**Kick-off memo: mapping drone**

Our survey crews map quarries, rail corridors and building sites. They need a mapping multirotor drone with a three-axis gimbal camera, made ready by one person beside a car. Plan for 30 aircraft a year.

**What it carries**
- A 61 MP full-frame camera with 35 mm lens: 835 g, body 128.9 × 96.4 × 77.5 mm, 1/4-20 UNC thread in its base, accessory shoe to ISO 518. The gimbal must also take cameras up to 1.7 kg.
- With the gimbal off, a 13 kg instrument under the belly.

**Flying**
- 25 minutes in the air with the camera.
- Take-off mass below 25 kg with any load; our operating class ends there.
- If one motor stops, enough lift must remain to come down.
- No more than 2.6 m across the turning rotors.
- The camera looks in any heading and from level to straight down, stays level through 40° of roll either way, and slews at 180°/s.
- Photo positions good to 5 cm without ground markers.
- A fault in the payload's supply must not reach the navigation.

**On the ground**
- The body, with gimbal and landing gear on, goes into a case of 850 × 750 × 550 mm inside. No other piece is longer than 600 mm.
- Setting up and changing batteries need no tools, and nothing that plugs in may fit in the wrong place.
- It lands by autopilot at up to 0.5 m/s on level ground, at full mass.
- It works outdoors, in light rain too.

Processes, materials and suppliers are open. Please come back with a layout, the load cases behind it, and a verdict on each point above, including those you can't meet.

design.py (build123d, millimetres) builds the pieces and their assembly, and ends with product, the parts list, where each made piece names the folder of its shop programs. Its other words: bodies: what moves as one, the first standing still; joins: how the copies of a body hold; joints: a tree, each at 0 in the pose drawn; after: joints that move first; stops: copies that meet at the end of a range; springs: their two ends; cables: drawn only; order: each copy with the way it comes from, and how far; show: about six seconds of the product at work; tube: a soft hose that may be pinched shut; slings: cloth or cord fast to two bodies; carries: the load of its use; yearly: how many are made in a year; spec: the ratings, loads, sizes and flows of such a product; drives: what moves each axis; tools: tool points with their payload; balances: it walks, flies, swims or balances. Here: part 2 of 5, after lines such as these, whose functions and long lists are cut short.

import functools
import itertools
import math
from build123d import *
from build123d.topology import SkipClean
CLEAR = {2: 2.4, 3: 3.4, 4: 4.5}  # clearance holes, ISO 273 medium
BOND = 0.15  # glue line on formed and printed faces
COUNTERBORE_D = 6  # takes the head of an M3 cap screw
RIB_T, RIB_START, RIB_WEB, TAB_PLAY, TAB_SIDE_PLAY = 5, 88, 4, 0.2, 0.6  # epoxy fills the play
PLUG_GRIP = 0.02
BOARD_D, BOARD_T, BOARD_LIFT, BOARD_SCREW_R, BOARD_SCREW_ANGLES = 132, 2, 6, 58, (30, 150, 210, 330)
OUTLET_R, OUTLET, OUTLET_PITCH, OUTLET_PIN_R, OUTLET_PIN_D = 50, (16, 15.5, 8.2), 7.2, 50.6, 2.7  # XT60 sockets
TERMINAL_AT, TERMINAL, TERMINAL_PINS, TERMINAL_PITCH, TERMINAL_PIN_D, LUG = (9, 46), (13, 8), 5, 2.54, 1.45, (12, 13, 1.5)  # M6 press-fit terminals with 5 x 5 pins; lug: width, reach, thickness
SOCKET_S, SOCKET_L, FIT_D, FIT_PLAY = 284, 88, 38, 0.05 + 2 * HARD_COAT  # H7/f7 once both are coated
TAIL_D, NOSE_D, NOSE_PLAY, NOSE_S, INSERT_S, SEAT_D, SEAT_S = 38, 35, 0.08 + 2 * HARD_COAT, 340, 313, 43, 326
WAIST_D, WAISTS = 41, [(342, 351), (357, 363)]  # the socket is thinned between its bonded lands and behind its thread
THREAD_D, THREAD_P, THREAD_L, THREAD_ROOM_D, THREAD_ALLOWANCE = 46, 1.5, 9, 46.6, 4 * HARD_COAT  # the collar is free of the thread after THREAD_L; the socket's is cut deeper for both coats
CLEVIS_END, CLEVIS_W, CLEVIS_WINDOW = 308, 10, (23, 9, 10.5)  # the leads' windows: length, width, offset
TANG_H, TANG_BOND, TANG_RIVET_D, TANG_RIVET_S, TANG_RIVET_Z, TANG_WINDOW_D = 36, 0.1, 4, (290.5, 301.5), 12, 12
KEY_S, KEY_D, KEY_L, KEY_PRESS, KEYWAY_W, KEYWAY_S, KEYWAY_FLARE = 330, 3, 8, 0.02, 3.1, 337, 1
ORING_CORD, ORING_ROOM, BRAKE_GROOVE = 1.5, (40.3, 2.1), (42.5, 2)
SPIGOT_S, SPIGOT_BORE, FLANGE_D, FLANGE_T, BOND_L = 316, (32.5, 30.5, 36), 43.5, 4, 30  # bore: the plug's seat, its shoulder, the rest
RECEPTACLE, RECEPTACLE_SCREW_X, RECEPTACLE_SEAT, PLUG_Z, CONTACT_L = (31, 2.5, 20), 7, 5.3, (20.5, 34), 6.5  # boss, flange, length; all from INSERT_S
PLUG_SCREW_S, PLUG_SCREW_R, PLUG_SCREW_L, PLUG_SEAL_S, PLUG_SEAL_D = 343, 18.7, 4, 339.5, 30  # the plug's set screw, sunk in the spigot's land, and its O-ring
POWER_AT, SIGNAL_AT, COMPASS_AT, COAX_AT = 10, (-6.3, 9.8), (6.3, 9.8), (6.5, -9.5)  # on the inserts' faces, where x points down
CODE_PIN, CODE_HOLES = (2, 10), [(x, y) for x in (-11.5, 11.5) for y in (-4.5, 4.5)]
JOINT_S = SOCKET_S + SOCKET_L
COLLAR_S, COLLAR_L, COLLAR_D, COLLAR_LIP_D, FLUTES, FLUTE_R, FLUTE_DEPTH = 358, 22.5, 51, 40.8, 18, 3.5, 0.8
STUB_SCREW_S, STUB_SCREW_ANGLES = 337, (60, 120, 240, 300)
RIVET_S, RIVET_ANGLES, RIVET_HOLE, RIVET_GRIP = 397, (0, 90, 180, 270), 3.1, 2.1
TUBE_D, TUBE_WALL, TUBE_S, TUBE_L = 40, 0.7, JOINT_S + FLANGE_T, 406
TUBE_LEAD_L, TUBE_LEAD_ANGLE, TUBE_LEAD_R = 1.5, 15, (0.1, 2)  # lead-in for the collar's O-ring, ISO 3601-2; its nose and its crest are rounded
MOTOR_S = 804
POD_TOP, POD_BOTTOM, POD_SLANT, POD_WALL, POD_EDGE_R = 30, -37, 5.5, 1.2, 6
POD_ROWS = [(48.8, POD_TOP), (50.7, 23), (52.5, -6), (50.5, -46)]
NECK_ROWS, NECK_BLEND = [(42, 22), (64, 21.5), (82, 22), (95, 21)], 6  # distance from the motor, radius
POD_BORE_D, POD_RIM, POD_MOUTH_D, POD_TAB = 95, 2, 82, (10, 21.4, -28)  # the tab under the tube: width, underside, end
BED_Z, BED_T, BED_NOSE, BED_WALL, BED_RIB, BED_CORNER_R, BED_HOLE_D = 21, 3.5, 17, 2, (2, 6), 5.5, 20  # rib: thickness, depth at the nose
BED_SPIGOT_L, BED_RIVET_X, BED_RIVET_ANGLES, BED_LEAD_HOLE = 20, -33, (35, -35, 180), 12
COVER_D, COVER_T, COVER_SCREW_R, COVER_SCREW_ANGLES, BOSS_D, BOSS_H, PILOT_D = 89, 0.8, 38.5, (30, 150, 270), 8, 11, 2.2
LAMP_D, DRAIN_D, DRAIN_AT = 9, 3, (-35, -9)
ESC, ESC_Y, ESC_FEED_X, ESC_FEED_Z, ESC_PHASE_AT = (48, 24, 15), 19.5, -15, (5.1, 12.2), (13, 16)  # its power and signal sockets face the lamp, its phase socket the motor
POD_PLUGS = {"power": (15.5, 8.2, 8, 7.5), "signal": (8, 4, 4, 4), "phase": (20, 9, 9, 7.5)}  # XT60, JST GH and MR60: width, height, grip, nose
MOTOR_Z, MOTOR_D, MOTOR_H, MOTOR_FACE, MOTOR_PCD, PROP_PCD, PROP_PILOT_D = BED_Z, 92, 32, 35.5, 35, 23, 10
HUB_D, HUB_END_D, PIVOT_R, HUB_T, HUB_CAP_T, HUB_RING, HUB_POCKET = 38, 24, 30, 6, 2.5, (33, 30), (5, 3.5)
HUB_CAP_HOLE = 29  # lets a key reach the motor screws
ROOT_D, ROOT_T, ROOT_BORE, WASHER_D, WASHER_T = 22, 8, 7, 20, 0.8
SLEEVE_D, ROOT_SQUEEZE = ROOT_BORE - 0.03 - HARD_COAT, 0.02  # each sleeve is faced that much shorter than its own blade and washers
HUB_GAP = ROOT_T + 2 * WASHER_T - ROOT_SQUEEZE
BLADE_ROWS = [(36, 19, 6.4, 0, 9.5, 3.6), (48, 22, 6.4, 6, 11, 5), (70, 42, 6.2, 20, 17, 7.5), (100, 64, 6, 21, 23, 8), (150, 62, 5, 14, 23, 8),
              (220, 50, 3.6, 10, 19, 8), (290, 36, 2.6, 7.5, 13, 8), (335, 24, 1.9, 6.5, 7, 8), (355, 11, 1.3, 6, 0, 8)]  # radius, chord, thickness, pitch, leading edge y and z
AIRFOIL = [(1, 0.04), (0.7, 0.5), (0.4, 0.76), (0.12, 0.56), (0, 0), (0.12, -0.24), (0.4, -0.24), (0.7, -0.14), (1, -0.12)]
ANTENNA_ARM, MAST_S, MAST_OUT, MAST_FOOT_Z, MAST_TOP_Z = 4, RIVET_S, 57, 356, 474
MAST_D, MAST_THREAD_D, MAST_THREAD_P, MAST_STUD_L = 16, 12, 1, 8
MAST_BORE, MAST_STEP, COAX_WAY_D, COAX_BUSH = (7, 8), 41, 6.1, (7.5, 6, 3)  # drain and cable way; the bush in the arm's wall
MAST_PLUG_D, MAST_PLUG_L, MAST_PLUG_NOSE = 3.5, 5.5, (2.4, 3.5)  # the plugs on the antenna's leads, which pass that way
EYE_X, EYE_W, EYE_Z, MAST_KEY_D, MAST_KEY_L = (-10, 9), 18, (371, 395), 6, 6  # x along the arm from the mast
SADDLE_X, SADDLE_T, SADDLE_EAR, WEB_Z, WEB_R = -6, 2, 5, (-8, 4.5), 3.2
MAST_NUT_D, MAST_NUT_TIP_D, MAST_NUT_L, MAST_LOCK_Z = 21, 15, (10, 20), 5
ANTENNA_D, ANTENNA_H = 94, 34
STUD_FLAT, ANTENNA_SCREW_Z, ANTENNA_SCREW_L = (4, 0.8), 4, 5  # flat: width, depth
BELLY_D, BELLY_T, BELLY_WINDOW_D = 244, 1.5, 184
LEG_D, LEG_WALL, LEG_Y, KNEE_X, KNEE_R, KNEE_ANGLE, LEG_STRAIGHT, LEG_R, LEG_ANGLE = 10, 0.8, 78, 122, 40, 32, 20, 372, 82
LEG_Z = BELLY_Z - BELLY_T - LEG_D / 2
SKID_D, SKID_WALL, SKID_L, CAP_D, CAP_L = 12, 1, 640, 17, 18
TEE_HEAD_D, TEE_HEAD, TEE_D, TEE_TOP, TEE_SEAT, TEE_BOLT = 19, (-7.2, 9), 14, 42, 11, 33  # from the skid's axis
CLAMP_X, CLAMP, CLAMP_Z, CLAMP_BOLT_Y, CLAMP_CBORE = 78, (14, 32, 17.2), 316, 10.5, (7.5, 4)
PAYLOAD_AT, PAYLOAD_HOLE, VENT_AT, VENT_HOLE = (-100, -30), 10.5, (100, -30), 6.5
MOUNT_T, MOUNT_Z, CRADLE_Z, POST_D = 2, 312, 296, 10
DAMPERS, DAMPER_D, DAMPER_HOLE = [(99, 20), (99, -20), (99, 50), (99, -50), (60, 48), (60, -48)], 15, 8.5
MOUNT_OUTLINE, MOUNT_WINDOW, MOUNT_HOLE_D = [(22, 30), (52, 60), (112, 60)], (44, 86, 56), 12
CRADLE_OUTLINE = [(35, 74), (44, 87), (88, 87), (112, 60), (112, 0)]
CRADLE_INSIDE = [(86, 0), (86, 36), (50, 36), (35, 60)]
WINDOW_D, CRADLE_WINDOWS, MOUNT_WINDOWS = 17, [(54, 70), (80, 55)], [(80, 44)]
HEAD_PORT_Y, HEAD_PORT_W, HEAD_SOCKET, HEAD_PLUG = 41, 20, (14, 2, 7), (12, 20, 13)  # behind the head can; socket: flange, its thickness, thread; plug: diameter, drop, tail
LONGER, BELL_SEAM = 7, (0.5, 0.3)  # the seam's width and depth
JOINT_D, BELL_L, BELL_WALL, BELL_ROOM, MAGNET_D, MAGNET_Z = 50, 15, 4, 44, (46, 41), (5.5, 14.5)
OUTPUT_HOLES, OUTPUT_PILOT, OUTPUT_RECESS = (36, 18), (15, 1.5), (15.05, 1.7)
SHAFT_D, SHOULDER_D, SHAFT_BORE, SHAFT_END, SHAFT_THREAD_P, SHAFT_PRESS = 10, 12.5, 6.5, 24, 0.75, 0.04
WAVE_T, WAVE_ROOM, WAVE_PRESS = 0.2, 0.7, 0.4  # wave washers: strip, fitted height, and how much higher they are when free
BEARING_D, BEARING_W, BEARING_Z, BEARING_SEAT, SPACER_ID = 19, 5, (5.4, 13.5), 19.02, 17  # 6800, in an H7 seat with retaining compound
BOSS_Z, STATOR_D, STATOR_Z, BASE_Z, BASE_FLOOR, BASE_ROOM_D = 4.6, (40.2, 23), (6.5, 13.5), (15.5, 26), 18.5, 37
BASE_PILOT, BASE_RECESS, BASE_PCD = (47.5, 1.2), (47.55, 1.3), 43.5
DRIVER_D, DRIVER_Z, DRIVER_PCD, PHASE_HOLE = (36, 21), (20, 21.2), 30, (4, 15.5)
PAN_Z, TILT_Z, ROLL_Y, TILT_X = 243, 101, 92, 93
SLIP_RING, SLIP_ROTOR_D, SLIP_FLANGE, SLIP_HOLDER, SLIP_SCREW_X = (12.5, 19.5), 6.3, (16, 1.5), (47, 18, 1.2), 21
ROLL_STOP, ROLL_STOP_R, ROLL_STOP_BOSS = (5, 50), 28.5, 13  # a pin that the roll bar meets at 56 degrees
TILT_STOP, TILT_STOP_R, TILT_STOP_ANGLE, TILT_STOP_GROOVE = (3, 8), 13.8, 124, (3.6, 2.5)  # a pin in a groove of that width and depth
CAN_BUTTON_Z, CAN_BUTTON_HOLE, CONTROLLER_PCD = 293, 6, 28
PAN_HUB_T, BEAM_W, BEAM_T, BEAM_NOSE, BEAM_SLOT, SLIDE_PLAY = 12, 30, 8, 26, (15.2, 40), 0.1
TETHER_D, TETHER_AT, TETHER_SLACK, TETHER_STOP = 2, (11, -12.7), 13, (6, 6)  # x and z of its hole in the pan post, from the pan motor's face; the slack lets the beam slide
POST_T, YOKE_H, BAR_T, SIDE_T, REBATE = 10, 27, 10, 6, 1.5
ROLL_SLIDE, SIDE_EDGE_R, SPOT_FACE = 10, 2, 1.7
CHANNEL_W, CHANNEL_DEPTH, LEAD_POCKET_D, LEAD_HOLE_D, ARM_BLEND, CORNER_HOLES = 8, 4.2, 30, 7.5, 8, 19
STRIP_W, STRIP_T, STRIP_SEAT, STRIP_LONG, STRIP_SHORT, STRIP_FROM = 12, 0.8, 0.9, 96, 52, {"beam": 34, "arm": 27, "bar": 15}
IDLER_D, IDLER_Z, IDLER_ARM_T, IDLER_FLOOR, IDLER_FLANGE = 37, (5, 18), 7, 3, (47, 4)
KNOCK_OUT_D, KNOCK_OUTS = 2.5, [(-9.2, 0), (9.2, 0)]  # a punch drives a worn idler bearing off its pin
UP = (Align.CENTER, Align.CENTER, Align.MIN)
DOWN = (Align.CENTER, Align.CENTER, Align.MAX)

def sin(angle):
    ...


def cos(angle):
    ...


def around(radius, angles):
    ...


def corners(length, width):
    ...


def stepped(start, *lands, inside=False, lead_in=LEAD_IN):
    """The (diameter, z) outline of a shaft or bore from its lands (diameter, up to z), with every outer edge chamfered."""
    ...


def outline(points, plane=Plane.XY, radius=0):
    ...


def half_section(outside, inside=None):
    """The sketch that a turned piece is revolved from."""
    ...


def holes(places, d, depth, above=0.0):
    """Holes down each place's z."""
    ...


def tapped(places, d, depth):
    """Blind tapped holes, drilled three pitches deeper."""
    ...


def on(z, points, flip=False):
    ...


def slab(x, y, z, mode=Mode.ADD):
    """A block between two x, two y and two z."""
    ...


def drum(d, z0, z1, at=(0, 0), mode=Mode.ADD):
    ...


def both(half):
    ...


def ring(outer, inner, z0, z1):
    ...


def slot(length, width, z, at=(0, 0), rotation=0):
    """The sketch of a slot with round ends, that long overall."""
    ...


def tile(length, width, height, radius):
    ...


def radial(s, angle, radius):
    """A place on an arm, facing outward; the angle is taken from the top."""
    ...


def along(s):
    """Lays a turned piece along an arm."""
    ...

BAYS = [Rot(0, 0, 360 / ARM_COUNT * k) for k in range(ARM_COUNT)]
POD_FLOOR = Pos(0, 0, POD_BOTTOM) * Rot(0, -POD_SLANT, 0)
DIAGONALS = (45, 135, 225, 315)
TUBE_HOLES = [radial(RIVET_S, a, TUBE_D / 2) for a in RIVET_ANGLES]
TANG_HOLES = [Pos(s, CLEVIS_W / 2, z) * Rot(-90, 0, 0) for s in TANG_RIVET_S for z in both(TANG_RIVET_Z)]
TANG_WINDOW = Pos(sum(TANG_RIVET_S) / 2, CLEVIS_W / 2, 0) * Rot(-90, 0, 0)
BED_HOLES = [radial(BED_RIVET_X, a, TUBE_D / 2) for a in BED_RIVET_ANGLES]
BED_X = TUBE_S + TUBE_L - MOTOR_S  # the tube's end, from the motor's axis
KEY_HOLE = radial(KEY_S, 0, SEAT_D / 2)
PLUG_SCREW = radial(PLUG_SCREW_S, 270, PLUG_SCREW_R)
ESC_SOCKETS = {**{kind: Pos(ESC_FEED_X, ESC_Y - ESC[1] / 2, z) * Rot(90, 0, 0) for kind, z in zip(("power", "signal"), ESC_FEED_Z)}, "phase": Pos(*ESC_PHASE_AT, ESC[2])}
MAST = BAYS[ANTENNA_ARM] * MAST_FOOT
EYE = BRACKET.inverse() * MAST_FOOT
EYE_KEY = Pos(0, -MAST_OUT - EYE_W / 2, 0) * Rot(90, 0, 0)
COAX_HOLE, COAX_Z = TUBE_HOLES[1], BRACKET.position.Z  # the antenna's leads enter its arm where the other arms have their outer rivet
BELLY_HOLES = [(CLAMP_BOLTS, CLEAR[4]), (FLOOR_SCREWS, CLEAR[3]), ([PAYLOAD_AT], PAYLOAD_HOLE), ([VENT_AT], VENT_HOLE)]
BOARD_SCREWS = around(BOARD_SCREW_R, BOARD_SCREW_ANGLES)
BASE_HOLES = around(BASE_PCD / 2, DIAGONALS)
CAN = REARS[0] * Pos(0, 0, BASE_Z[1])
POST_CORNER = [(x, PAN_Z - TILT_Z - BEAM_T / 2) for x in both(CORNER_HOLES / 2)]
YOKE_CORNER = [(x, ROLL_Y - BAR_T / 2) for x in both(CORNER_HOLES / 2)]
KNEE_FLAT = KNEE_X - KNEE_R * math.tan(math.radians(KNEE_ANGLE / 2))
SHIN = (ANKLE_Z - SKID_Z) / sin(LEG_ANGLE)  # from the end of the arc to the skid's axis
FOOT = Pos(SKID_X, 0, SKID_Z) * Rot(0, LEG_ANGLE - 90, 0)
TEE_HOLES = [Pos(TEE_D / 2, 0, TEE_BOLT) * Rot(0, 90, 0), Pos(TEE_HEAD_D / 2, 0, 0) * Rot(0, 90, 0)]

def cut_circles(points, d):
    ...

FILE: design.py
def make_power_board():
    with BuildPart() as board:
        drum(BOARD_D, 0, BOARD_T)
        holes(on(BOARD_T, BOARD_SCREWS), 3.2, BOARD_T)
        holes([bay * place for bay in BAYS for place in on(BOARD_T, [(OUTLET_PIN_R, y) for y in both(OUTLET_PITCH / 2)])], OUTLET_PIN_D, BOARD_T)
        with Locations(*[(x, TERMINAL_AT[1]) for x in both(TERMINAL_AT[0])]), GridLocations(TERMINAL_PITCH, TERMINAL_PITCH, TERMINAL_PINS, TERMINAL_PINS):
            Cylinder(TERMINAL_PIN_D / 2, BOARD_T, align=UP, mode=Mode.SUBTRACT)
    return board.part


# ---------------------------------------------------------------- arms
SOCKET_OUTSIDE = stepped(0, (TAIL_D, SEAT_S - SOCKET_S), (SEAT_D, SOCKET_L - THREAD_L), (THREAD_D, SOCKET_L), lead_in=0.8)
SOCKET_FLOOR, CLEVIS_L, CLEVIS_GAP = INSERT_S - SOCKET_S, CLEVIS_END - SOCKET_S, RIB_T + 2 * TANG_BOND
SOCKET_INSIDE = [(NOSE_D, SOCKET_FLOOR), *stepped(SOCKET_FLOOR, (NOSE_D, NOSE_S - SOCKET_S), (FIT_D, SOCKET_L - ORING_ROOM[1]), (ORING_ROOM[0], SOCKET_L), inside=True, lead_in=0.3)[2:]]
SPIGOT_L = TUBE_S + BOND_L - SPIGOT_S
SPIGOT_STEP, PLUG_STOP = NOSE_S + 0.5 - SPIGOT_S, INSERT_S + PLUG_Z[1] - SPIGOT_S
TUBE_BORE, TUBE_NOSE_D = TUBE_D - 2 * TUBE_WALL, TUBE_D - 2 * TUBE_LEAD_L * math.tan(math.radians(TUBE_LEAD_ANGLE))
TUBE_SEAT_D = TUBE_BORE - 0.2
TUBE_OUTSIDE = [(TUBE_NOSE_D, 0), (TUBE_D, TUBE_LEAD_L), (TUBE_D, TUBE_L)]
SPIGOT_OUTSIDE = stepped(0, (NOSE_D - NOSE_PLAY, SPIGOT_STEP), (FIT_D - FIT_PLAY, JOINT_S - SPIGOT_S), (FLANGE_D, TUBE_S - SPIGOT_S), (TUBE_SEAT_D, SPIGOT_L), lead_in=0.5)
SPIGOT_INSIDE = stepped(0, (SPIGOT_BORE[0], PLUG_STOP), (SPIGOT_BORE[1], PLUG_STOP + 1.5), (SPIGOT_BORE[2], SPIGOT_L), inside=True, lead_in=0.3)
COLLAR_THREAD = (JOINT_S - THREAD_L - COLLAR_S, JOINT_S - COLLAR_S)
COLLAR_OUTSIDE = stepped(0, (COLLAR_D, COLLAR_L), lead_in=0.8)
COLLAR_INSIDE = stepped(0, (THREAD_ROOM_D, COLLAR_THREAD[0]), (THREAD_D, TUBE_S - COLLAR_S), (COLLAR_LIP_D, COLLAR_L), inside=True, lead_in=0.3)
SOCKET_HOLES = [along(SOCKET_S).inverse() * radial(STUB_SCREW_S, a, SEAT_D / 2) for a in STUB_SCREW_ANGLES]
SOCKET_KEY = along(SOCKET_S).inverse() * KEY_HOLE
*CLEVIS_HOLES, CLEVIS_EYE = [along(SOCKET_S).inverse() * place for place in (*TANG_HOLES, TANG_WINDOW)]
RECEPTACLE_HOLES = [(x, 0) for x in both(RECEPTACLE_SCREW_X)]
BRAKE_Z = (TUBE_S - COLLAR_S + COLLAR_L) / 2
SPIGOT_SCREW, SPIGOT_WAY, *SPIGOT_HOLES = [along(SPIGOT_S).inverse() * place for place in (PLUG_SCREW, COAX_HOLE, TUBE_HOLES[0], *TUBE_HOLES[2:])]
TUBE_WAY, *ARM_TUBE_HOLES = [Pos(-TUBE_S, 0, 0) * place for place in (COAX_HOLE, TUBE_HOLES[0], *TUBE_HOLES[2:])] + [Pos(MOTOR_S - TUBE_S, 0, 0) * place for place in BED_HOLES]
SOCKET_WAISTS = [(start - SOCKET_S, end - SOCKET_S) for start, end in WAISTS]


def make_socket():
    """Bonded and screwed in a stub. The root brace's tang is bonded and riveted in its clevis, the receptacle is screwed to its floor, the collar onto its mouth.
    Socket, spigot and collar are hard anodised on all faces that run, and greased."""
    (length, width, offset), waists = CLEVIS_WINDOW, [ring(THREAD_D, WAIST_D, *span) for span in SOCKET_WAISTS]
    with BuildPart() as socket:
        revolve(half_section(SOCKET_OUTSIDE), Axis.Z)
        revolve(half_section(SOCKET_INSIDE), Axis.Z, mode=Mode.SUBTRACT)
        add(waists, mode=Mode.SUBTRACT)
        slab(both(TAIL_D), both(CLEVIS_GAP / 2), (0, CLEVIS_L), Mode.SUBTRACT)
        for side in (-1, 1):
            slab(both(TAIL_D), (side * CLEVIS_W / 2, side * TAIL_D), (0, CLEVIS_L), Mode.SUBTRACT)
            extrude(slot(length, width, CLEVIS_L, (0, side * offset)), amount=SOCKET_FLOOR - CLEVIS_L, mode=Mode.SUBTRACT)
        holes(CLEVIS_HOLES, TANG_RIVET_D + 0.1, CLEVIS_W)
        holes([CLEVIS_EYE], TANG_WINDOW_D, CLEVIS_W)
        holes(on(SOCKET_FLOOR, RECEPTACLE_HOLES), 3, SOCKET_FLOOR - CLEVIS_L)
        holes(SOCKET_HOLES, 3, 5, 1)
        holes([SOCKET_KEY], KEY_D - KEY_PRESS, 5, 1)
    return socket.part


def keyway_sketch():
    """Open and flared at the spigot's nose; x runs along the arm."""
    half, flare, run_out = KEYWAY_W / 2, KEYWAY_FLARE, -4
    mouth = outline([(run_out, -half - flare), (0, -half - flare), (flare, -half), (flare, half), (0, half + flare), (run_out, half + flare)])
    with BuildSketch() as sketch:
        SlotCenterPoint(((KEYWAY_S - SPIGOT_S) / 2, 0), (0, 0), KEYWAY_W)
        add(mouth)
    return sketch.sketch


def arm_spigot(way_d):
    """Its keyway takes the socket's pin and, behind it, the plug's rib. The nose is so long that the pin has clocked the arm 2 mm before a contact comes level with a code pin."""
    keyway = Plane((0, 0, 0), x_dir=(0, 0, 1), z_dir=(-1, 0, 0)) * keyway_sketch()
    with BuildPart() as spigot:
        revolve(half_section(SPIGOT_OUTSIDE, SPIGOT_INSIDE), Axis.Z)
        extrude(keyway, amount=FIT_D, dir=(-1, 0, 0), mode=Mode.SUBTRACT)
        holes(SPIGOT_HOLES, RIVET_HOLE, 4)
        holes([SPIGOT_WAY], way_d, 4)
        holes([SPIGOT_SCREW], 3, PLUG_SCREW_L, 1)
    return spigot.part


def make_spigot():
    return arm_spigot(RIVET_HOLE)


def make_antenna_spigot():
    return arm_spigot(COAX_BUSH[0])


def make_collar():
    """Draws the spigot's flange home; an O-ring in its lip drags on the tube, so that it doesn't shake loose."""
    with BuildPart() as collar:
        revolve(half_section(COLLAR_OUTSIDE, COLLAR_INSIDE), Axis.Z)
        drum(BRAKE_GROOVE[0], BRAKE_Z - BRAKE_GROOVE[1] / 2, BRAKE_Z + BRAKE_GROOVE[1] / 2, mode=Mode.SUBTRACT)
        with PolarLocations(COLLAR_D / 2 + FLUTE_R - FLUTE_DEPTH, FLUTES):
            Cylinder(FLUTE_R, COLLAR_L, align=UP, mode=Mode.SUBTRACT)
    return collar.part


def arm_tube(way_d):
    """Both ends are drilled in one jig, which squares the motor to the spigot's keyway. The inner end is tapered, and goes through the collar's greased O-ring."""
    with BuildPart() as tube:
        with BuildSketch() as wall:
            with BuildLine():
                Polyline((0, TUBE_BORE / 2), *[(x, d / 2) for d, x in TUBE_OUTSIDE], (TUBE_L, TUBE_BORE / 2), close=True)
            make_face()
            for (d, x), radius in zip(TUBE_OUTSIDE, TUBE_LEAD_R):
                fillet(wall.vertices().sort_by_distance((x, d / 2, 0))[0], radius)
        revolve(axis=Axis.X)
        holes(ARM_TUBE_HOLES, RIVET_HOLE, 2, 1)
        holes([TUBE_WAY], way_d, 2, 1)
    return tube.part


def make_arm_tube():
    return arm_tube(RIVET_HOLE)


def make_antenna_tube():
    return arm_tube(COAX_BUSH[0])


def barrel(inset):
    """The pod's drum with its drawn-in shoulder and its slanted, rounded underside."""
    rows = [(r - inset, z) for r, z in POD_ROWS]
    with BuildPart() as body:
        with BuildSketch(Plane.XZ):
            with BuildLine():
                Spline(*rows)
                Polyline(rows[-1], (0, rows[-1][1]), (0, POD_TOP), rows[0])
            make_face()
        revolve(axis=Axis.Z)
        split(bisect_by=Plane(POD_FLOOR).offset(inset))
        fillet(body.faces().sort_by(Axis.Z)[0].edges(), POD_EDGE_R - inset)
    return body.part


def make_pod():
    """A fairing that carries only its cover; it is bonded to the tube and clocked by the rivet through its tab."""
    outer, room, bosses, (tab_w, tab_z, tab_end) = barrel(0), barrel(POD_WALL), around(COVER_SCREW_R, COVER_SCREW_ANGLES), POD_TAB
    with BuildPart() as hollow:
        add(room)
        split(bisect_by=Plane.XY.offset(POD_TOP - POD_RIM), keep=Keep.BOTTOM)
        with Locations(POD_FLOOR * Pos(0, 0, -1)):
            Cylinder(POD_MOUTH_D / 2, 5, align=UP)
        with BuildSketch(Plane(POD_FLOOR).offset(-1)):
            for angle in COVER_SCREW_ANGLES:
                with PolarLocations(COVER_SCREW_R + 10, 1, angle):
                    SlotCenterToCenter(20, BOSS_D)
        extrude(amount=BOSS_H + 1, mode=Mode.SUBTRACT)
        slab((-POD_BORE_D, tab_end), both(tab_w / 2), (-tab_z, 2 - TUBE_D / 2), Mode.SUBTRACT)
    with BuildPart() as pod:
        add(outer)
        with BuildSketch():
            with BuildLine():
                Spline(*[(-x, r) for x, r in NECK_ROWS])
                Polyline((-NECK_ROWS[-1][0], NECK_ROWS[-1][1]), (-NECK_ROWS[-1][0], 0), (-NECK_ROWS[0][0], 0), (-NECK_ROWS[0][0], NECK_ROWS[0][1]))
            make_face()
        revolve(axis=Axis.X)
        fillet([e for e in pod.edges() if -54 < (e @ 0.5).X < -44 and abs((e @ 0.5).Z) < 24], NECK_BLEND)
        add(hollow.part, mode=Mode.SUBTRACT)
        drum(POD_BORE_D, POD_TOP - POD_RIM - 1, POD_TOP, mode=Mode.SUBTRACT)
        holes([Pos(-NECK_ROWS[-1][0], 0, 0) * Rot(0, -90, 0)], TUBE_D + 2 * BOND, NECK_ROWS[-1][0])
        holes(BED_HOLES[-1:], CLEAR[3], 0, 3)
        holes([POD_FLOOR * place for place in on(0, bosses, True)], PILOT_D, BOSS_H)
    return pod.part


BED_SPIGOT = stepped(-BED_SPIGOT_L, (TUBE_SEAT_D, 0))[:2] + [(TUBE_SEAT_D, 0)]


def bed_sketch():
    """The motor mount, seen along the arm."""
    with BuildSketch() as sketch:
        Circle(TUBE_D / 2)
        Rectangle(TUBE_D, BED_Z, align=(Align.CENTER, Align.MIN))
    return sketch.sketch


def make_motor_mount():
    """Bonded and riveted in the tube's end. The motor is screwed onto its ribbed bed, which leads thrust, torque and heat into the tube."""
    half, back, (rib_t, rib_depth) = TUBE_D / 2, BED_X + BED_WALL, BED_RIB
    underside = outline([(back, -half), (back, 0), (BED_NOSE, BED_Z - rib_depth), (BED_NOSE, -half)], Plane.XZ)
    spigot = along(BED_X) * half_section(BED_SPIGOT, [(SPIGOT_BORE[2], -BED_SPIGOT_L), (SPIGOT_BORE[2], 0)])
    profile = Plane.YZ.offset(BED_X) * bed_sketch()
    with BuildPart() as mount:
        extrude(profile, amount=BED_NOSE - BED_X, dir=(1, 0, 0))
        extrude(underside, amount=TUBE_D, both=True, mode=Mode.SUBTRACT)
        with BuildSketch(Plane.XY.offset(BED_Z - BED_T)):
            with Locations((back, 0)):
                RectangleRounded(2 * TUBE_D, TUBE_D - 2 * rib_t, BED_CORNER_R, align=(Align.MIN, Align.CENTER))
        extrude(amount=-BED_Z, mode=Mode.SUBTRACT)
        revolve(spigot, Axis.X)
        holes([along(back)], BED_LEAD_HOLE, BED_WALL)
        holes(on(BED_Z, [(0, 0)]), BED_HOLE_D, BED_T)
        holes(on(BED_Z, around(MOTOR_PCD / 2, DIAGONALS)), CLEAR[4], BED_T)
        holes(BED_HOLES, RIVET_HOLE, 4)
    return mount.part


def make_pod_cover():
    """Closes the pod and spreads the speed controller's heat. It hangs 70 mm under the pod on the leads' loops while the controller's plugs are worked."""
    with BuildPart() as cover:
        with BuildSketch():
            Circle(COVER_D / 2)
            cut_circles([(0, 0)], LAMP_D + 0.2)
            cut_circles([DRAIN_AT], DRAIN_D)
            cut_circles(around(COVER_SCREW_R, COVER_SCREW_ANGLES), CLEAR[3])
        extrude(amount=COVER_T)
    return cover.part


def hub_sketch():
    slope = math.degrees(math.asin((HUB_D - HUB_END_D) / 2 / PIVOT_R))
    flank = [(HUB_D / 2 * sin(slope), HUB_D / 2 * cos(slope)), (PIVOT_R + HUB_END_D / 2 * sin(slope), HUB_END_D / 2 * cos(slope))]
    with BuildSketch() as sketch:
        with BuildLine():
            RadiusArc((0, HUB_D / 2), flank[0], HUB_D / 2)
            Line(*flank)
            RadiusArc(flank[1], (PIVOT_R + HUB_END_D / 2, 0), HUB_END_D / 2)
            mirror(about=Plane.XZ)
            mirror(about=Plane.YZ)
        make_face()
    return sketch.sketch


def make_prop_hub():
    """Sits on the motor's pilot and carries both blade bolts; its ring hides the four motor screws."""
    shape, pivots = hub_sketch(), [(x, 0) for x in both(PIVOT_R)]
    with BuildPart() as hub:
        extrude(shape, amount=HUB_T, dir=(0, 0, 1))
        drum(HUB_RING[0], HUB_T, HUB_T + HUB_GAP - 0.3)
        drum(HUB_RING[1], HUB_POCKET[1], HUB_T + HUB_GAP, mode=Mode.SUBTRACT)
        holes(on(HUB_T, [(0, 0)]), PROP_PILOT_D, HUB_T)
        holes(on(HUB_T, around(PROP_PCD / 2, DIAGONALS)), CLEAR[3], HUB_T)
        holes(on(HUB_T, pivots), 4, HUB_T)
    return hub.part


def make_hub_cap():
    shape = hub_sketch()
    with BuildPart() as cap:
        extrude(shape, amount=HUB_CAP_T, dir=(0, 0, 1))
        holes(on(HUB_CAP_T, [(x, 0) for x in both(PIVOT_R)]), 4.2, HUB_CAP_T)
        holes(on(HUB_CAP_T, [(0, 0)]), HUB_CAP_HOLE, HUB_CAP_T)
    return cap.part


SLEEVE_OUTSIDE = stepped(0, (SLEEVE_D, HUB_GAP), lead_in=0.3)
SLEEVE_INSIDE = stepped(0, (4.1, HUB_GAP), inside=True, lead_in=0)


def make_blade_sleeve():
    """A blade swings on it. The bolt draws the cap down on blade and thrust washers until it seats on the sleeve, so that the root can't lift or cock."""
    with BuildPart() as sleeve:
        revolve(half_section(SLEEVE_OUTSIDE, SLEEVE_INSIDE), Axis.Z)
    return sleeve.part


def make_blade(hand):
    """A 28 x 9.2 folding blade about its bolt; hand 1 turns anticlockwise seen from above."""
    with BuildPart() as blade:
        for r, chord, thick, pitch, y, z in BLADE_ROWS:
            points = [(hand * (y - u * chord * cos(pitch) - v * thick * sin(pitch)), z - u * chord * sin(pitch) + v * thick * cos(pitch) - 0.26 * thick) for u, v in AIRFOIL]
            with BuildSketch(Plane.YZ.offset(r - PIVOT_R)):
                with BuildLine():
                    Spline(*points)
                    Line(points[-1], points[0])
                make_face()
        loft()
        drum(ROOT_D, 0, ROOT_T)
        slab((0, 13), both(ROOT_D / 2 - 0.5), (0, ROOT_T))
        holes(on(ROOT_T, [(0, 0)]), ROOT_BORE, ROOT_T)
    return blade.part


def make_motor_stator():
    """Base, bearing tower and the 36-tooth stack."""
    with BuildPart() as stator:
        drum(60, 0, 3)
        drum(42, 3, 7)
        drum(27, 7, 25)
        with BuildSketch(Plane.XY.offset(10)):
            Circle(29)
            Circle(25, mode=Mode.SUBTRACT)
            with PolarLocations(19, 6):
                Rectangle(14, 4)
            with PolarLocations(34, 36):
                Rectangle(12, 2.2)
            with PolarLocations(40.2, 36):
                Rectangle(1.4, 5.4)
        extrude(amount=12)
        drum(18, 0, 25, mode=Mode.SUBTRACT)
        drum(21, 0, 6, mode=Mode.SUBTRACT)
        drum(21, 20, 25, mode=Mode.SUBTRACT)
        holes(on(0, around(MOTOR_PCD / 2, DIAGONALS), True), 4, 7)
    return stator.part


def coils(count, inner, outer, width, tooth, z0, z1, turn):
    """The windings round a stator's teeth, linked by their connecting ring."""
    with BuildPart() as coil:
        with BuildSketch(Plane.YZ.offset(inner)):
            with Locations((0, (z0 + z1) / 2)):
                RectangleRounded(width, z1 - z0 + 2 * turn, min(turn, width / 2 - 0.2))
                Rectangle(tooth, z1 - z0, mode=Mode.SUBTRACT)
        extrude(amount=outer - inner)
    link = ring(2 * inner + 2, 2 * inner - 1, z1 + 0.2, z1 + turn - 0.3)
    with BuildPart() as winding:
        with PolarLocations(0, count):
            add(coil.part)
        add(link)
    return winding.part


def make_motor_bell():
    """Steel ring, 42 magnets, spoked top, shaft and propeller face."""
    with BuildSketch() as windows:
        Circle(40)
        Circle(22, mode=Mode.SUBTRACT)
        with PolarLocations(31, 6):
            Rectangle(24, 8, mode=Mode.SUBTRACT)
    section = outline([(0, 0.5), (6, 0.5), (6, 25.2), (7.4, 25.2), (7.4, 27), (43.8, 27), (43.8, 6), (MOTOR_D / 2, 6), (MOTOR_D / 2, 23), (MOTOR_D / 2 - 0.8, 23), (MOTOR_D / 2 - 0.8, 24),
                       (MOTOR_D / 2, 24), (MOTOR_D / 2, MOTOR_H - 2), (MOTOR_D / 2 - 2, MOTOR_H), (16, MOTOR_H),
                       (16, MOTOR_FACE), (PROP_PILOT_D / 2 - 0.015, MOTOR_FACE), (PROP_PILOT_D / 2 - 0.015, MOTOR_FACE + 2.6), (PROP_PILOT_D / 2 - 0.4, MOTOR_FACE + 3), (0, MOTOR_FACE + 3)], Plane.XZ)
    with BuildPart() as bell:
        revolve(section, Axis.Z)
        extrude(windows.sketch.moved(Pos(0, 0, 27)), amount=6, mode=Mode.SUBTRACT)
        with Locations((0, 0, 16)), PolarLocations(42.8, 42):
            Box(2.6, 5, 12)
        holes(on(MOTOR_FACE, around(PROP_PCD / 2, DIAGONALS)), 3, 7.5)
    return bell.part


def make_lamp():
    with BuildPart() as lamp:
        drum(LAMP_D, -COVER_T - 0.8, 0)
        fillet(lamp.edges().sort_by(Axis.Z)[0], 0.7)
        drum(13, 0, 6)
    return lamp.part


def plug_sketch(width, height):
    """Two bevelled corners key it."""
    with BuildSketch() as sketch:
        Rectangle(width, height)
        chamfer(sketch.vertices().group_by(Axis.X)[-1], height / 4)
    return sketch.sketch


def plug_nose(kind, grip=0.0):
    width, height, _, length = POD_PLUGS[kind]
    shape = plug_sketch(*(size - height / 4 + 2 * grip for size in (width, height)))
    with BuildPart() as nose:
        extrude(shape, amount=-length)
    return nose.part


def make_pod_plug(kind):
    width, height, grip, _ = POD_PLUGS[kind]
    shape, nose = plug_sketch(width, height), plug_nose(kind, PLUG_GRIP)
    with BuildPart() as plug:
        extrude(shape, amount=grip)
        add(nose)
    return plug.part


def make_speed_controller():
    body, sockets = Pos(0, ESC_Y, 0) * tile(*ESC, 2), [place * plug_nose(kind) for kind, place in ESC_SOCKETS.items()]
    with BuildPart() as controller:
        add(body)
        add(sockets, mode=Mode.SUBTRACT)
    return controller.part


CONTACTS = [((0, y), 4) for y in both(POWER_AT)] + [((at[0] + x, at[1] + y), 1.2) for at in (SIGNAL_AT, COMPASS_AT) for x, y in corners(2.5, 2.5)] + [(COAX_AT, 3)]
MAST_SOCKETS = on(PLUG_Z[1], [COAX_AT, COMPASS_AT])


def make_receptacle():
    """The socket's connector insert: two power, eight signal and one coaxial contact, which float behind their lead-ins. The key pin lies in its groove.
    It comes out by the socket's mouth, on its leads' slack."""
    boss, flange, length = RECEPTACLE
    with BuildPart() as insert:
        revolve(half_section(stepped(0, (NOSE_D - 0.1, flange), (boss, length), lead_in=0.5)), Axis.Z)
        slab((-NOSE_D, KEY_L + 0.2 - SEAT_D / 2), both(KEYWAY_W / 2), (0, length), Mode.SUBTRACT)
        for at, d in CONTACTS:
            with Locations((*at, length)):
                CounterSinkHole(d / 2 + 0.05, d / 2 + 0.5, CONTACT_L + 1, 90)
        holes(on(length, CODE_HOLES), CODE_PIN[0] + 0.2, CODE_PIN[1] / 2)
        holes(on(length, RECEPTACLE_HOLES), CLEAR[3], length)
        holes(on(length, RECEPTACLE_HOLES), COUNTERBORE_D, length - RECEPTACLE_SEAT)
    return insert.part


def make_arm_plug():
    """A set screw holds it against the spigot's shoulder, with its rib in the keyway; it comes out by the nose, on its leads' slack. The mast's leads plug into its back."""
    (face, back), groove_z = PLUG_Z, [PLUG_SEAL_S - INSERT_S + z for z in both(ORING_ROOM[1] / 2)]
    seal_groove = ring(NOSE_D, PLUG_SEAL_D + 0.1, *groove_z)
    with BuildPart() as insert:
        revolve(half_section(stepped(face, (SPIGOT_BORE[0] - 0.1, back))), Axis.Z)
        slab((0.3 - NOSE_D / 2, 1 - SPIGOT_BORE[0] / 2), both(KEY_D / 2), (face, KEYWAY_S - INSERT_S))
        for at, d in CONTACTS:
            drum(d, face - CONTACT_L, face, at)
        chamfer(insert.edges().group_by(Axis.Z)[0], 0.3)
        holes(on(face, CODE_HOLES, True), CODE_PIN[0] + 0.2, CODE_PIN[1] / 2)
        add(seal_groove, mode=Mode.SUBTRACT)
        holes([along(INSERT_S).inverse() * PLUG_SCREW], RIVET_HOLE, PLUG_SCREW_L)
        holes(MAST_SOCKETS, *MAST_PLUG_NOSE)
    return insert.part


def make_mast_plug():
    nose_d, nose_l = MAST_PLUG_NOSE
    with BuildPart() as plug:
        drum(MAST_PLUG_D, 0, MAST_PLUG_L)
        drum(nose_d + PLUG_GRIP, 0.2 - nose_l, 0)
    return plug.part


# ---------------------------------------------------------------- antenna
MAST_L = MAST_TOP_Z - MAST_FOOT_Z
MAST_OUTSIDE = stepped(0, (MAST_THREAD_D, EYE_Z[1] - MAST_FOOT_Z), (MAST_D, MAST_L), (MAST_THREAD_D, MAST_L + MAST_STUD_L), lead_in=0.6)
MAST_INSIDE = [(MAST_BORE[0], 0), (MAST_BORE[0], MAST_STEP - 0.3 * (MAST_BORE[1] - MAST_BORE[0])), (MAST_BORE[1], MAST_STEP), (MAST_BORE[1], MAST_L + MAST_STUD_L)]
MAST_HOLE = Pos(0, -MAST_THREAD_D / 2, COAX_Z - MAST_FOOT_Z) * Rot(90, 0, 0)
ANTENNA_SCREW = Pos(0, STUD_FLAT[1] - MAST_THREAD_D / 2 - ANTENNA_SCREW_L, ANTENNA_SCREW_Z) * Rot(90, 0, 0)
MAST_NUT_OUTSIDE = stepped(0, (MAST_NUT_D, MAST_NUT_L[0]), (MAST_NUT_TIP_D, MAST_NUT_L[1]), lead_in=0.8)
MAST_NUT_INSIDE = stepped(0, (MAST_THREAD_D, MAST_NUT_L[1]), inside=True, lead_in=0)
MAST_NUT = MAST * Pos(0, 0, EYE_Z[0]) * Rot(180, 0, 0) * Rot(0, 0, -120)
MAST_LOCK = Pos(MAST_NUT_D / 2, 0, MAST_LOCK_Z) * Rot(0, 90, 0)

SADDLE_R, EYE_NECK, EYE_REACH = TUBE_D / 2 + BOND, MAST_OUT - EYE_W / 2, EYE_W + 2 * WEB_R + 1
SADDLE_HOLES = [Pos(-MAST_S, 0, 0) * TUBE_HOLES[k] * Pos(0, 0, BOND + SADDLE_T) for k in (0, 2)]
EYE_BORE, EYE_WAY = EYE * Pos(0, 0, EYE_Z[1]), Pos(0, -SADDLE_R, 0) * Rot(-90, 0, 0)


def bracket_sketch():
    """Saddle, web and eye, seen along the arm."""
    low, high = ((EYE * Pos(0, 0, z)).position.Z for z in EYE_Z)
    with BuildSketch() as sketch:
        Circle(SADDLE_R + SADDLE_T)
        split(bisect_by=Plane.YZ, keep=Keep.BOTTOM)
        Rectangle(SADDLE_EAR, 2 * (SADDLE_R + SADDLE_T), align=(Align.MIN, Align.CENTER))
        with Locations((0, WEB_Z[0])):
            Rectangle(MAST_OUT, WEB_Z[1] - WEB_Z[0], align=(Align.MAX, Align.MIN))
        with Locations((-MAST_OUT, round(low - 2))):
            Rectangle(EYE_W, round(high - low + 4), align=(Align.CENTER, Align.MIN))
        fillet([v for v in sketch.vertices() if v.X < -SADDLE_R / 2 and min(abs(v.Y - z) for z in WEB_Z) < 0.01], WEB_R)
        with Locations((SADDLE_EAR, 0)):
            SlotCenterToCenter(2 * SADDLE_EAR, 2 * SADDLE_R, mode=Mode.SUBTRACT)
    return sketch.sketch


def make_mast_bracket():
    """A saddle, bonded and riveted to the arm's outer side beyond the collar's travel, with an upright eye for the mast.
    One straight way runs through eye, mast and web into the arm: with the key screw out, the antenna's leads are seen there and guided across, plugs and all."""
    profile = Plane.YZ.offset(EYE_X[0]) * bracket_sketch()
    with BuildPart() as bracket:
        extrude(profile, amount=EYE_X[1] - EYE_X[0], dir=(1, 0, 0))
        slab((EYE_X[0], SADDLE_X), (-EYE_NECK, SADDLE_R), both(TUBE_D), Mode.SUBTRACT)
        for z, align in zip(EYE_Z, (DOWN, UP)):
            with Locations(EYE * Pos(0, 0, z)):
                Box(TUBE_D, EYE_REACH, 10, align=align, mode=Mode.SUBTRACT)
        holes([EYE_BORE], MAST_THREAD_D + 0.1, EYE_Z[1] - EYE_Z[0])
        holes([EYE_WAY], COAX_WAY_D, MAST_OUT - SADDLE_R, 1)
        holes([EYE_KEY], MAST_KEY_D, EYE_W / 2)
        holes(SADDLE_HOLES, RIVET_HOLE, SADDLE_T + 1)
    return bracket.part


def make_mast():
    """The key screw's tip in its cross hole keys it to the bracket; the flat on its stud takes the antenna's set screw, and gives the compass its heading."""
    width, depth = STUD_FLAT
    with BuildPart() as mast:
        revolve(half_section(MAST_OUTSIDE, MAST_INSIDE), Axis.Z)
        slab(both(MAST_D), (-MAST_D, depth - MAST_THREAD_D / 2), [MAST_L + ANTENNA_SCREW_Z + z for z in both(width / 2)], Mode.SUBTRACT)
        holes([MAST_HOLE], COAX_WAY_D, MAST_THREAD_D, 1)
    return mast.part


def make_mast_nut():
    with BuildPart() as nut:
        revolve(half_section(MAST_NUT_OUTSIDE, MAST_NUT_INSIDE), Axis.Z)
        holes([MAST_LOCK], 3, MAST_NUT_D / 2, 1)
    return nut.part


def make_antenna():
    """Its two leads plug in under it; it slips onto the mast without turning."""
    with BuildPart() as antenna:
        with BuildSketch(Plane.XZ):
            with BuildLine():
                Spline((9, 0), (13, 5.5), (22, 9), (38, 13), (ANTENNA_D / 2, 20), tangents=[(0.2, 1), (0, 1)])
                Spline((ANTENNA_D / 2, 20), (40, 27), (22, 32.5), (0, ANTENNA_H), tangents=[(0, 1), (-1, 0)])
                Polyline((0, ANTENNA_H), (0, 0), (9, 0))
            make_face()
        revolve(axis=Axis.Z)
        drum(MAST_THREAD_D + 0.1, 0, MAST_STUD_L + 2, mode=Mode.SUBTRACT)
        holes([ANTENNA_SCREW], 3, ANTENNA_SCREW_L + 1, ANTENNA_SCREW_L)
    return antenna.part


# ---------------------------------------------------------------- landing gear
TEE_OUTSIDE = stepped(TEE_HEAD[0], (TEE_HEAD_D, TEE_HEAD[1]), (TEE_D, TEE_TOP), lead_in=0.8)
TEE_BORE, TEE_CROSS = LEG_D + 0.1, Pos(0, TEE_HEAD_D / 2, 0) * Rot(-90, 0, 0)
CLAMP_SEAT = Pos(CLAMP[0] / 2, 0, LEG_Z - CLAMP_Z) * Rot(0, 90, 0)


def make_belly_plate():
    with BuildPart() as plate:
        drum(BELLY_D, 0, BELLY_T)
        drum(BELLY_WINDOW_D, 0, BELLY_T, mode=Mode.SUBTRACT)
        for points, d in BELLY_HOLES:
            holes(on(BELLY_T, points), d, BELLY_T)
    return plate.part


def make_leg_arch():
    """A left and a right leg in one bow."""
    with BuildPart() as arch:
        with BuildLine(Plane.XZ) as path:
            flat = Line((0, LEG_Z), (KNEE_FLAT, LEG_Z))
            knee = JernArc(flat @ 1, (1, 0, 0), KNEE_R, -KNEE_ANGLE)
            thigh = Line(knee @ 1, knee @ 1 + (knee % 1) * LEG_STRAIGHT)
            bow = JernArc(thigh @ 1, thigh % 1, LEG_R, KNEE_ANGLE - LEG_ANGLE)
            Line(bow @ 1, bow @ 1 + (bow % 1) * (SHIN - TEE_SEAT))
        with BuildSketch(Plane.YZ):
            with Locations((0, LEG_Z)):
                Circle(LEG_D / 2)
                Circle(LEG_D / 2 - LEG_WALL, mode=Mode.SUBTRACT)
        sweep(path=path.line)
        holes([FOOT * TEE_HOLES[0]], CLEAR[3], TEE_D)
        mirror(about=Plane.YZ)
    return arch.part


def make_leg_clamp():
    """Draws the arch against the belly plate, and carries a post of the damper mount."""
    length, width, height = CLAMP
    floor, bolts = LEG_Z - LEG_D / 2 - CLAMP_Z, [(0, y) for y in both(CLAMP_BOLT_Y)]
    with BuildPart() as clamp:
        with BuildSketch():
            RectangleRounded(length, width, 3)
        extrude(amount=height)
        holes([CLAMP_SEAT], LEG_D, length)
        slab(both(length), both(LEG_D / 2), (LEG_Z - CLAMP_Z, height), Mode.SUBTRACT)
        holes(on(height, bolts), CLEAR[4], height)
        holes(on(0, bolts, True), *CLAMP_CBORE)
        holes(on(0, [(0, 0)], True), 4, floor + 1)
    return clamp.part


def make_skid_tee():
    with BuildPart() as tee:
        revolve(half_section(TEE_OUTSIDE), Axis.Z)
        holes(on(TEE_TOP, [(0, 0)]), TEE_BORE, TEE_TOP - TEE_SEAT)
        holes([TEE_CROSS], SKID_D + 0.1, TEE_HEAD_D)
        holes(TEE_HOLES, CLEAR[3], TEE_HEAD_D)
    return tee.part


def make_skid():
    with BuildPart() as skid:
        with BuildSketch(Plane.XZ):
            Circle(SKID_D / 2)
            Circle(SKID_D / 2 - SKID_WALL, mode=Mode.SUBTRACT)
        extrude(amount=SKID_L / 2, both=True)
        holes([Pos(0, y, 0) * TEE_HOLES[1] for y in both(LEG_Y)], CLEAR[3], TEE_HEAD_D)
    return skid.part


def make_skid_cap():
    with BuildPart() as cap:
        drum(CAP_D, 3 - CAP_L, 3)
        fillet(cap.edges().sort_by(Axis.Z)[-1], 3)
        drum(SKID_D - 0.3, 3 - CAP_L, 0, mode=Mode.SUBTRACT)
    return cap.part


# ---------------------------------------------------------------- damper mount
POST_L = CLAMP_Z - CRADLE_Z - MOUNT_T
POST_OUTSIDE = stepped(0, (POST_D, POST_L))
POST_INSIDE = stepped(0, (CLEAR[4], POST_L), inside=True, lead_in=0)
CAN_L = MOUNT_Z - CAN.position.Z
CAN_OUTSIDE = stepped(0, (JOINT_D, CAN_L), lead_in=0.3)
CAN_INSIDE = stepped(0, (BASE_RECESS[0], CAN_L), inside=True, lead_in=0.3)
CAN_BUTTON = Pos(-JOINT_D / 2, 0, CAN_BUTTON_Z - CAN.position.Z) * Rot(0, -90, 0)


def make_mount_plate():
    """Rests on the dampers; the gimbal hangs from its middle, and its socket faces down from a tab at the rear, where a hand reaches the plug."""
    quarter, (near, far, width) = MOUNT_OUTLINE, MOUNT_WINDOW
    half = quarter + [(x, -y) for x, y in quarter[::-1]]
    shape = outline(half + [(-x, -y) for x, y in half], radius=9)
    with BuildPart() as plate:
        with BuildSketch():
            add(shape)
            SlotCenterPoint((0, HEAD_PORT_Y / 2), (0, HEAD_PORT_Y), HEAD_PORT_W)
            cut_circles([(0, HEAD_PORT_Y)], PAYLOAD_HOLE)
            with GridLocations(near + far, 0, 2, 1):
                RectangleRounded(far - near, width, 10, mode=Mode.SUBTRACT)
            cut_circles([(side * x, y) for side in (-1, 1) for x, y in DAMPERS], DAMPER_HOLE)
            cut_circles([(side * x, y * end) for x, y in MOUNT_WINDOWS for side in (-1, 1) for end in (-1, 1)], WINDOW_D)
            cut_circles(BASE_HOLES, CLEAR[3])
            cut_circles(around(CONTROLLER_PCD / 2, (90, 270)), CLEAR[2])
            cut_circles([(0, 0)], MOUNT_HOLE_D)
        extrude(amount=MOUNT_T, dir=(0, 0, 1))
    return plate.part


def make_cradle():
    """Hangs on two posts and carries six dampers."""
    outer, inner = CRADLE_OUTLINE[:-1], CRADLE_INSIDE[1:]
    shape = outline(outer + [(x, -y) for x, y in outer[::-1]] + [(x, -y) for x, y in inner[::-1]] + inner, radius=5)
    with BuildPart() as plate:
        with BuildSketch():
            add(shape)
            cut_circles(DAMPERS, DAMPER_HOLE)
            cut_circles([(x, y * end) for x, y in CRADLE_WINDOWS for end in (-1, 1)], WINDOW_D)
            cut_circles([(CLAMP_X, y) for y in both(LEG_Y)], CLEAR[4])
        extrude(amount=MOUNT_T, dir=(0, 0, 1))
    return plate.part


def make_mount_post():
    with BuildPart() as post:
        revolve(half_section(POST_OUTSIDE, POST_INSIDE), Axis.Z)
    return post.part


def make_damper():
    gap, neck = MOUNT_Z - CRADLE_Z - MOUNT_T, DAMPER_HOLE - 0.1
    half = [(9, -gap / 2 - MOUNT_T - 2.2), (11, -gap / 2 - MOUNT_T - 1), (11, -gap / 2 - MOUNT_T), (neck, -gap / 2 - MOUNT_T), (neck, -gap / 2), (13, -gap / 2), (13, 1.5 - gap / 2), (DAMPER_D, -2.5)]
    with BuildPart() as damper:
        revolve(half_section(half + [(d, -z) for d, z in half[::-1]], [(4.5, half[0][1]), (4.5, -half[0][1])]), Axis.Z)
    return damper.part


def make_head_can():
    """Houses the gimbal's controller and slip ring, clamped between the mount plate and the pan motor."""
    with BuildPart() as can:
        revolve(half_section(CAN_OUTSIDE, CAN_INSIDE), Axis.Z)
        holes([CAN_BUTTON], CAN_BUTTON_HOLE, 3, 1)
    return can.part


# ---------------------------------------------------------------- gimbal joints
BASE_END = BASE_Z[1] + BASE_PILOT[1]
SPACER_L = BEARING_Z[1] - BEARING_Z[0] - BEARING_W
SPACERS = {"outer": (BEARING_D - 0.1, SPACER_ID, SPACER_L - WAVE_ROOM), "inner": (SHOULDER_D, SHAFT_D + 0.1, SPACER_L), "bell": (SHOULDER_D, SHAFT_D + 0.1, BEARING_Z[0] - BELL_WALL)}
IDLER_OUTSIDE = stepped(-OUTPUT_PILOT[1], (OUTPUT_PILOT[0], 0), (IDLER_FLANGE[0], IDLER_FLANGE[1]), (SHOULDER_D, IDLER_Z[0]), (SHAFT_D + 0.01, IDLER_Z[0] + BEARING_W + 0.5), lead_in=0.3)
DRIVER_HOLES = around(DRIVER_PCD / 2, (0, 180))
SLIP_HOLES, SLIP_THREAD = [(x, 0) for x in both(SLIP_SCREW_X)], 5
SLIP_Z = SHAFT_END + 1
TILT_STOP_L = TILT_STOP[1] - (IDLER_Z[0] - IDLER_FLANGE[1]) - TILT_STOP_GROOVE[1] + 0.5  # its length in the idler arm


def base_outlines(extra):
    return (stepped(BOSS_Z, (STATOR_D[1] - 0.04, STATOR_Z[1] + extra), (STATOR_D[1] + 2, BASE_Z[0] + extra), (JOINT_D, BASE_Z[1] + extra), (BASE_PILOT[0], BASE_END + extra), lead_in=0.3),
            stepped(BOSS_Z, (SPACER_ID + 0.5, BEARING_Z[0]), (BEARING_SEAT, BASE_FLOOR + extra), (BASE_ROOM_D, BASE_END + extra), inside=True, lead_in=0.3))


def bell_outlines(extra):
    return stepped(0, (JOINT_D, BELL_L + extra)), stepped(0, (SHAFT_D, BELL_WALL), (BELL_ROOM, MAGNET_Z[0]), (MAGNET_D[0] + 0.05, BELL_L + extra), inside=True, lead_in=0.3)


def shaft_outlines(extra):
    return ([*stepped(-OUTPUT_PILOT[1], (OUTPUT_PILOT[0], 0), lead_in=0.3), (SHAFT_D + SHAFT_PRESS, 0), (SHAFT_D + SHAFT_PRESS, BELL_WALL),
             *stepped(BEARING_Z[0] - 0.6, (SHAFT_D, SHAFT_END + extra), lead_in=0.3)[1:]], stepped(-OUTPUT_PILOT[1], (SHAFT_BORE, SHAFT_END + extra), inside=True))


def spacer_outlines(kind, extra=0):
    outside, inside, length = SPACERS[kind]
    return stepped(0, (outside, length + extra), lead_in=0), stepped(0, (inside, length + extra), inside=True, lead_in=0)


def joint_base(extra):
    """Carries the stator outside, both bearings inside, and the driver board in its back. The outer rings are bonded while a wave washer presses them apart."""
    with BuildPart() as base:
        revolve(half_section(*base_outlines(extra)), Axis.Z)
        holes(on(BASE_END + extra, BASE_HOLES), 3, BASE_END - BASE_Z[0])
        holes(on(BASE_FLOOR + extra, DRIVER_HOLES), 2, BASE_FLOOR - BASE_Z[0])
        holes(on(BASE_FLOOR + extra, [(0, PHASE_HOLE[1])]), PHASE_HOLE[0], BASE_FLOOR - BASE_Z[0])
        if extra:
            tapped(on(BASE_END + extra, SLIP_HOLES), 2, SLIP_THREAD)
    return base.part


def make_joint_base():
    return joint_base(LONGER)


def make_tilt_base():
    return joint_base(0)


def joint_bell(extra):
    seam = ring(JOINT_D + 1, JOINT_D - 2 * BELL_SEAM[1], BELL_L, BELL_L + BELL_SEAM[0])
    with BuildPart() as bell:
        revolve(half_section(*bell_outlines(extra)), Axis.Z)
        holes(on(BELL_WALL, corners(*OUTPUT_HOLES)), 3, BELL_WALL)
        if extra:
            add(seam, mode=Mode.SUBTRACT)
    return bell.part


def make_joint_bell():
    return joint_bell(LONGER)


def make_tilt_bell():
    return joint_bell(0)


def joint_shaft(extra):
    """Hollow for the harness; its head is the pilot for the next link. Its nut clamps the bell, two spacers and both inner rings against the head."""
    with BuildPart() as shaft:
        revolve(half_section(*shaft_outlines(extra)), Axis.Z)
    return shaft.part


def make_joint_shaft():
    return joint_shaft(LONGER)


def make_tilt_shaft():
    return joint_shaft(0)


def plain_spacer(kind, extra=0):
    with BuildPart() as spacer:
        revolve(half_section(*spacer_outlines(kind, extra)), Axis.Z)
    return spacer.part


def make_bearing_spacer():
    return plain_spacer("outer", LONGER)


def make_tilt_bearing_spacer():
    return plain_spacer("outer")


def make_inner_spacer():
    return plain_spacer("inner", LONGER)


def make_tilt_inner_spacer():
    return plain_spacer("inner")


def make_bell_spacer():
    return plain_spacer("bell")


def make_idler_pin():
    """Of steel, so that it helps to balance the tilt motor; the ends of its groove stop the tilt axis. The bearing is pressed onto it by its inner ring, before the arm goes on."""
    width, depth = TILT_STOP_GROOVE
    with BuildPart() as pin:
        revolve(half_section(IDLER_OUTSIDE), Axis.Z)
        holes(on(IDLER_FLANGE[1], corners(*OUTPUT_HOLES)), 3, IDLER_FLANGE[1])
        holes(on(IDLER_FLANGE[1], KNOCK_OUTS), KNOCK_OUT_D, IDLER_FLANGE[1])
        with BuildSketch(Plane.XY.offset(IDLER_FLANGE[1])):
            with BuildLine(mode=Mode.PRIVATE):
                track = CenterArc((0, 0), TILT_STOP_R, 90 - TILT_STOP_ANGLE, 2 * TILT_STOP_ANGLE)
            SlotArc(track, width)
        extrude(amount=-depth, mode=Mode.SUBTRACT)
    return pin.part


def make_slip_holder():
    """Screwed across the pan joint's back; the slip ring is bonded in it once its rotor has centred it."""
    length, width, thick = SLIP_HOLDER
    with BuildPart() as holder:
        with BuildSketch():
            SlotOverall(length, width)
            cut_circles([(0, 0)], SLIP_RING[0] + 0.3)
            cut_circles(SLIP_HOLES, CLEAR[2])
        extrude(amount=thick)
    return holder.part


def make_slip_housing():
    (d, length), seat = SLIP_RING, BASE_END + SLIP_HOLDER[2]
    with BuildPart() as housing:
        drum(d, SLIP_Z, SLIP_Z + length)
        drum(SLIP_FLANGE[0], seat, seat + SLIP_FLANGE[1])
        drum(SLIP_ROTOR_D + 0.1, SLIP_Z, SLIP_Z + length - 3, mode=Mode.SUBTRACT)
    return housing.part


def make_slip_rotor():
    with BuildPart() as rotor:
        drum(SLIP_ROTOR_D, SHAFT_END - 4, SLIP_Z + SLIP_RING[1] - 3.1)
    return rotor.part


def make_gimbal_stator(extra):
    """Frameless, 18 teeth, with its windings."""
    low, high = STATOR_Z[0], STATOR_Z[1] + extra
    winding = coils(18, 13.6, 18.4, 4.2, 1.6, low, high, 1.3)
    with BuildPart() as stator:
        with BuildSketch(Plane.XY.offset(low)):
            Circle(13.4)
            with PolarLocations(16, 18):
                Rectangle(6.4, 1.8)
            with PolarLocations(STATOR_D[0] / 2 - 0.7, 18):
                Rectangle(1.1, 5)
            Circle(STATOR_D[1] / 2, mode=Mode.SUBTRACT)
        extrude(amount=high - low)
        add(winding)
    return stator.part


def make_lock_nut():
    """KM0 shaft nut, M10 x 0.75."""
    with BuildPart() as nut:
        revolve(half_section([(12.9, 0), (18, 1.2), (18, 4)], [(SHAFT_D, 0), (SHAFT_D, 4)]), Axis.Z)
        with PolarLocations(9, 4):
            Box(4, 3, 10, mode=Mode.SUBTRACT)
    return nut.part


def make_driver_board():
    with BuildPart() as board:
        drum(DRIVER_D[0], *DRIVER_Z)
        drum(DRIVER_D[1], *DRIVER_Z, mode=Mode.SUBTRACT)
        for at in DRIVER_HOLES:
            drum(4, BASE_FLOOR, DRIVER_Z[0], at)
        with Locations((0, 0, DRIVER_Z[1])), PolarLocations(13.6, 4, 45):
            Box(4.5, 6, 2, align=UP)
        holes(on(DRIVER_Z[1], DRIVER_HOLES), 2.2, 4)
    return board.part


def make_gimbal_controller():
    with BuildPart() as board:
        drum(36, -7.6, -6)
        with Locations((0, 0, -7.6)), PolarLocations(11.5, 2):
            Box(8, 12, 3, align=DOWN)
        for at in around(CONTROLLER_PCD / 2, (90, 270)):
            drum(4.5, -6, 0, at)
            drum(2, -5.5, 0, at, Mode.SUBTRACT)
        drum(MOUNT_HOLE_D, -8, 0, mode=Mode.SUBTRACT)
    return board.part


# ---------------------------------------------------------------- gimbal arms and cage
def groove(start, end, width, z, across=False):
    middle = (start + end) / 2
    return slot(end - start, width, z, (middle, 0)) if across else slot(end - start, width, z, (0, middle), 90)


def paddle(d, width, length, tail=False):
    """A disc with a straight arm along +y, and with a boss for the roll axis's stop on the other side."""
    with BuildSketch() as sketch:
        Circle(d / 2)
        Rectangle(width, length, align=(Align.CENTER, Align.MIN))
        fillet([v for v in sketch.vertices() if abs(abs(v.X) - width / 2) < 0.01 and v.Y < d / 2], ARM_BLEND)
        if tail:
            with Locations((0, -ROLL_STOP_R)):
                Circle(ROLL_STOP_BOSS / 2)
            fillet([v for v in sketch.vertices() if v.Y < 0 and 1 < abs(v.X) < ROLL_STOP_BOSS], ARM_BLEND)
    return sketch.sketch


def motor_arm(width, length, thick, seat, strip, corner, tail=False):
    """Backs a joint's base, leads the harness along its inner face, and seats the next bar in a rebate. Without a tail it has a rounded back and sunk screws."""
    shape, start = paddle(JOINT_D, width, length, tail), STRIP_FROM["arm"]
    channel, cover = groove(0, length - 1.5, CHANNEL_W, 0), groove(start - 0.1, start + strip + 0.1, STRIP_W + 0.2, 0)
    with BuildPart() as arm:
        extrude(shape, amount=thick)
        if tail:
            holes(on(thick, [(0, -ROLL_STOP_R)]), ROLL_STOP[0] - KEY_PRESS, thick)
            holes(on(thick, [(-TETHER_AT[0], length + TETHER_AT[1])]), CLEAR[3], thick)
        else:
            fillet(arm.edges().group_by(Axis.Z)[-1], SIDE_EDGE_R)
            holes(on(thick, BASE_HOLES + corner), COUNTERBORE_D, SPOT_FACE)
        drum(BASE_RECESS[0], 0, BASE_RECESS[1], mode=Mode.SUBTRACT)
        drum(LEAD_POCKET_D, 0, CHANNEL_DEPTH, mode=Mode.SUBTRACT)
        extrude(channel, amount=CHANNEL_DEPTH, mode=Mode.SUBTRACT)
        extrude(cover, amount=STRIP_SEAT, mode=Mode.SUBTRACT)
        slab(both(width), (length - seat, length), (0, REBATE), Mode.SUBTRACT)
        holes(on(thick, BASE_HOLES + corner), CLEAR[3], thick)
    return arm.part


def make_pan_post():
    return motor_arm(BEAM_W, PAN_Z - TILT_Z, POST_T, BEAM_T + 0.05, STRIP_LONG, POST_CORNER, tail=True)


def make_tilt_arm():
    return motor_arm(YOKE_H, ROLL_Y, SIDE_T, BAR_T + 0.05, STRIP_SHORT, YOKE_CORNER)
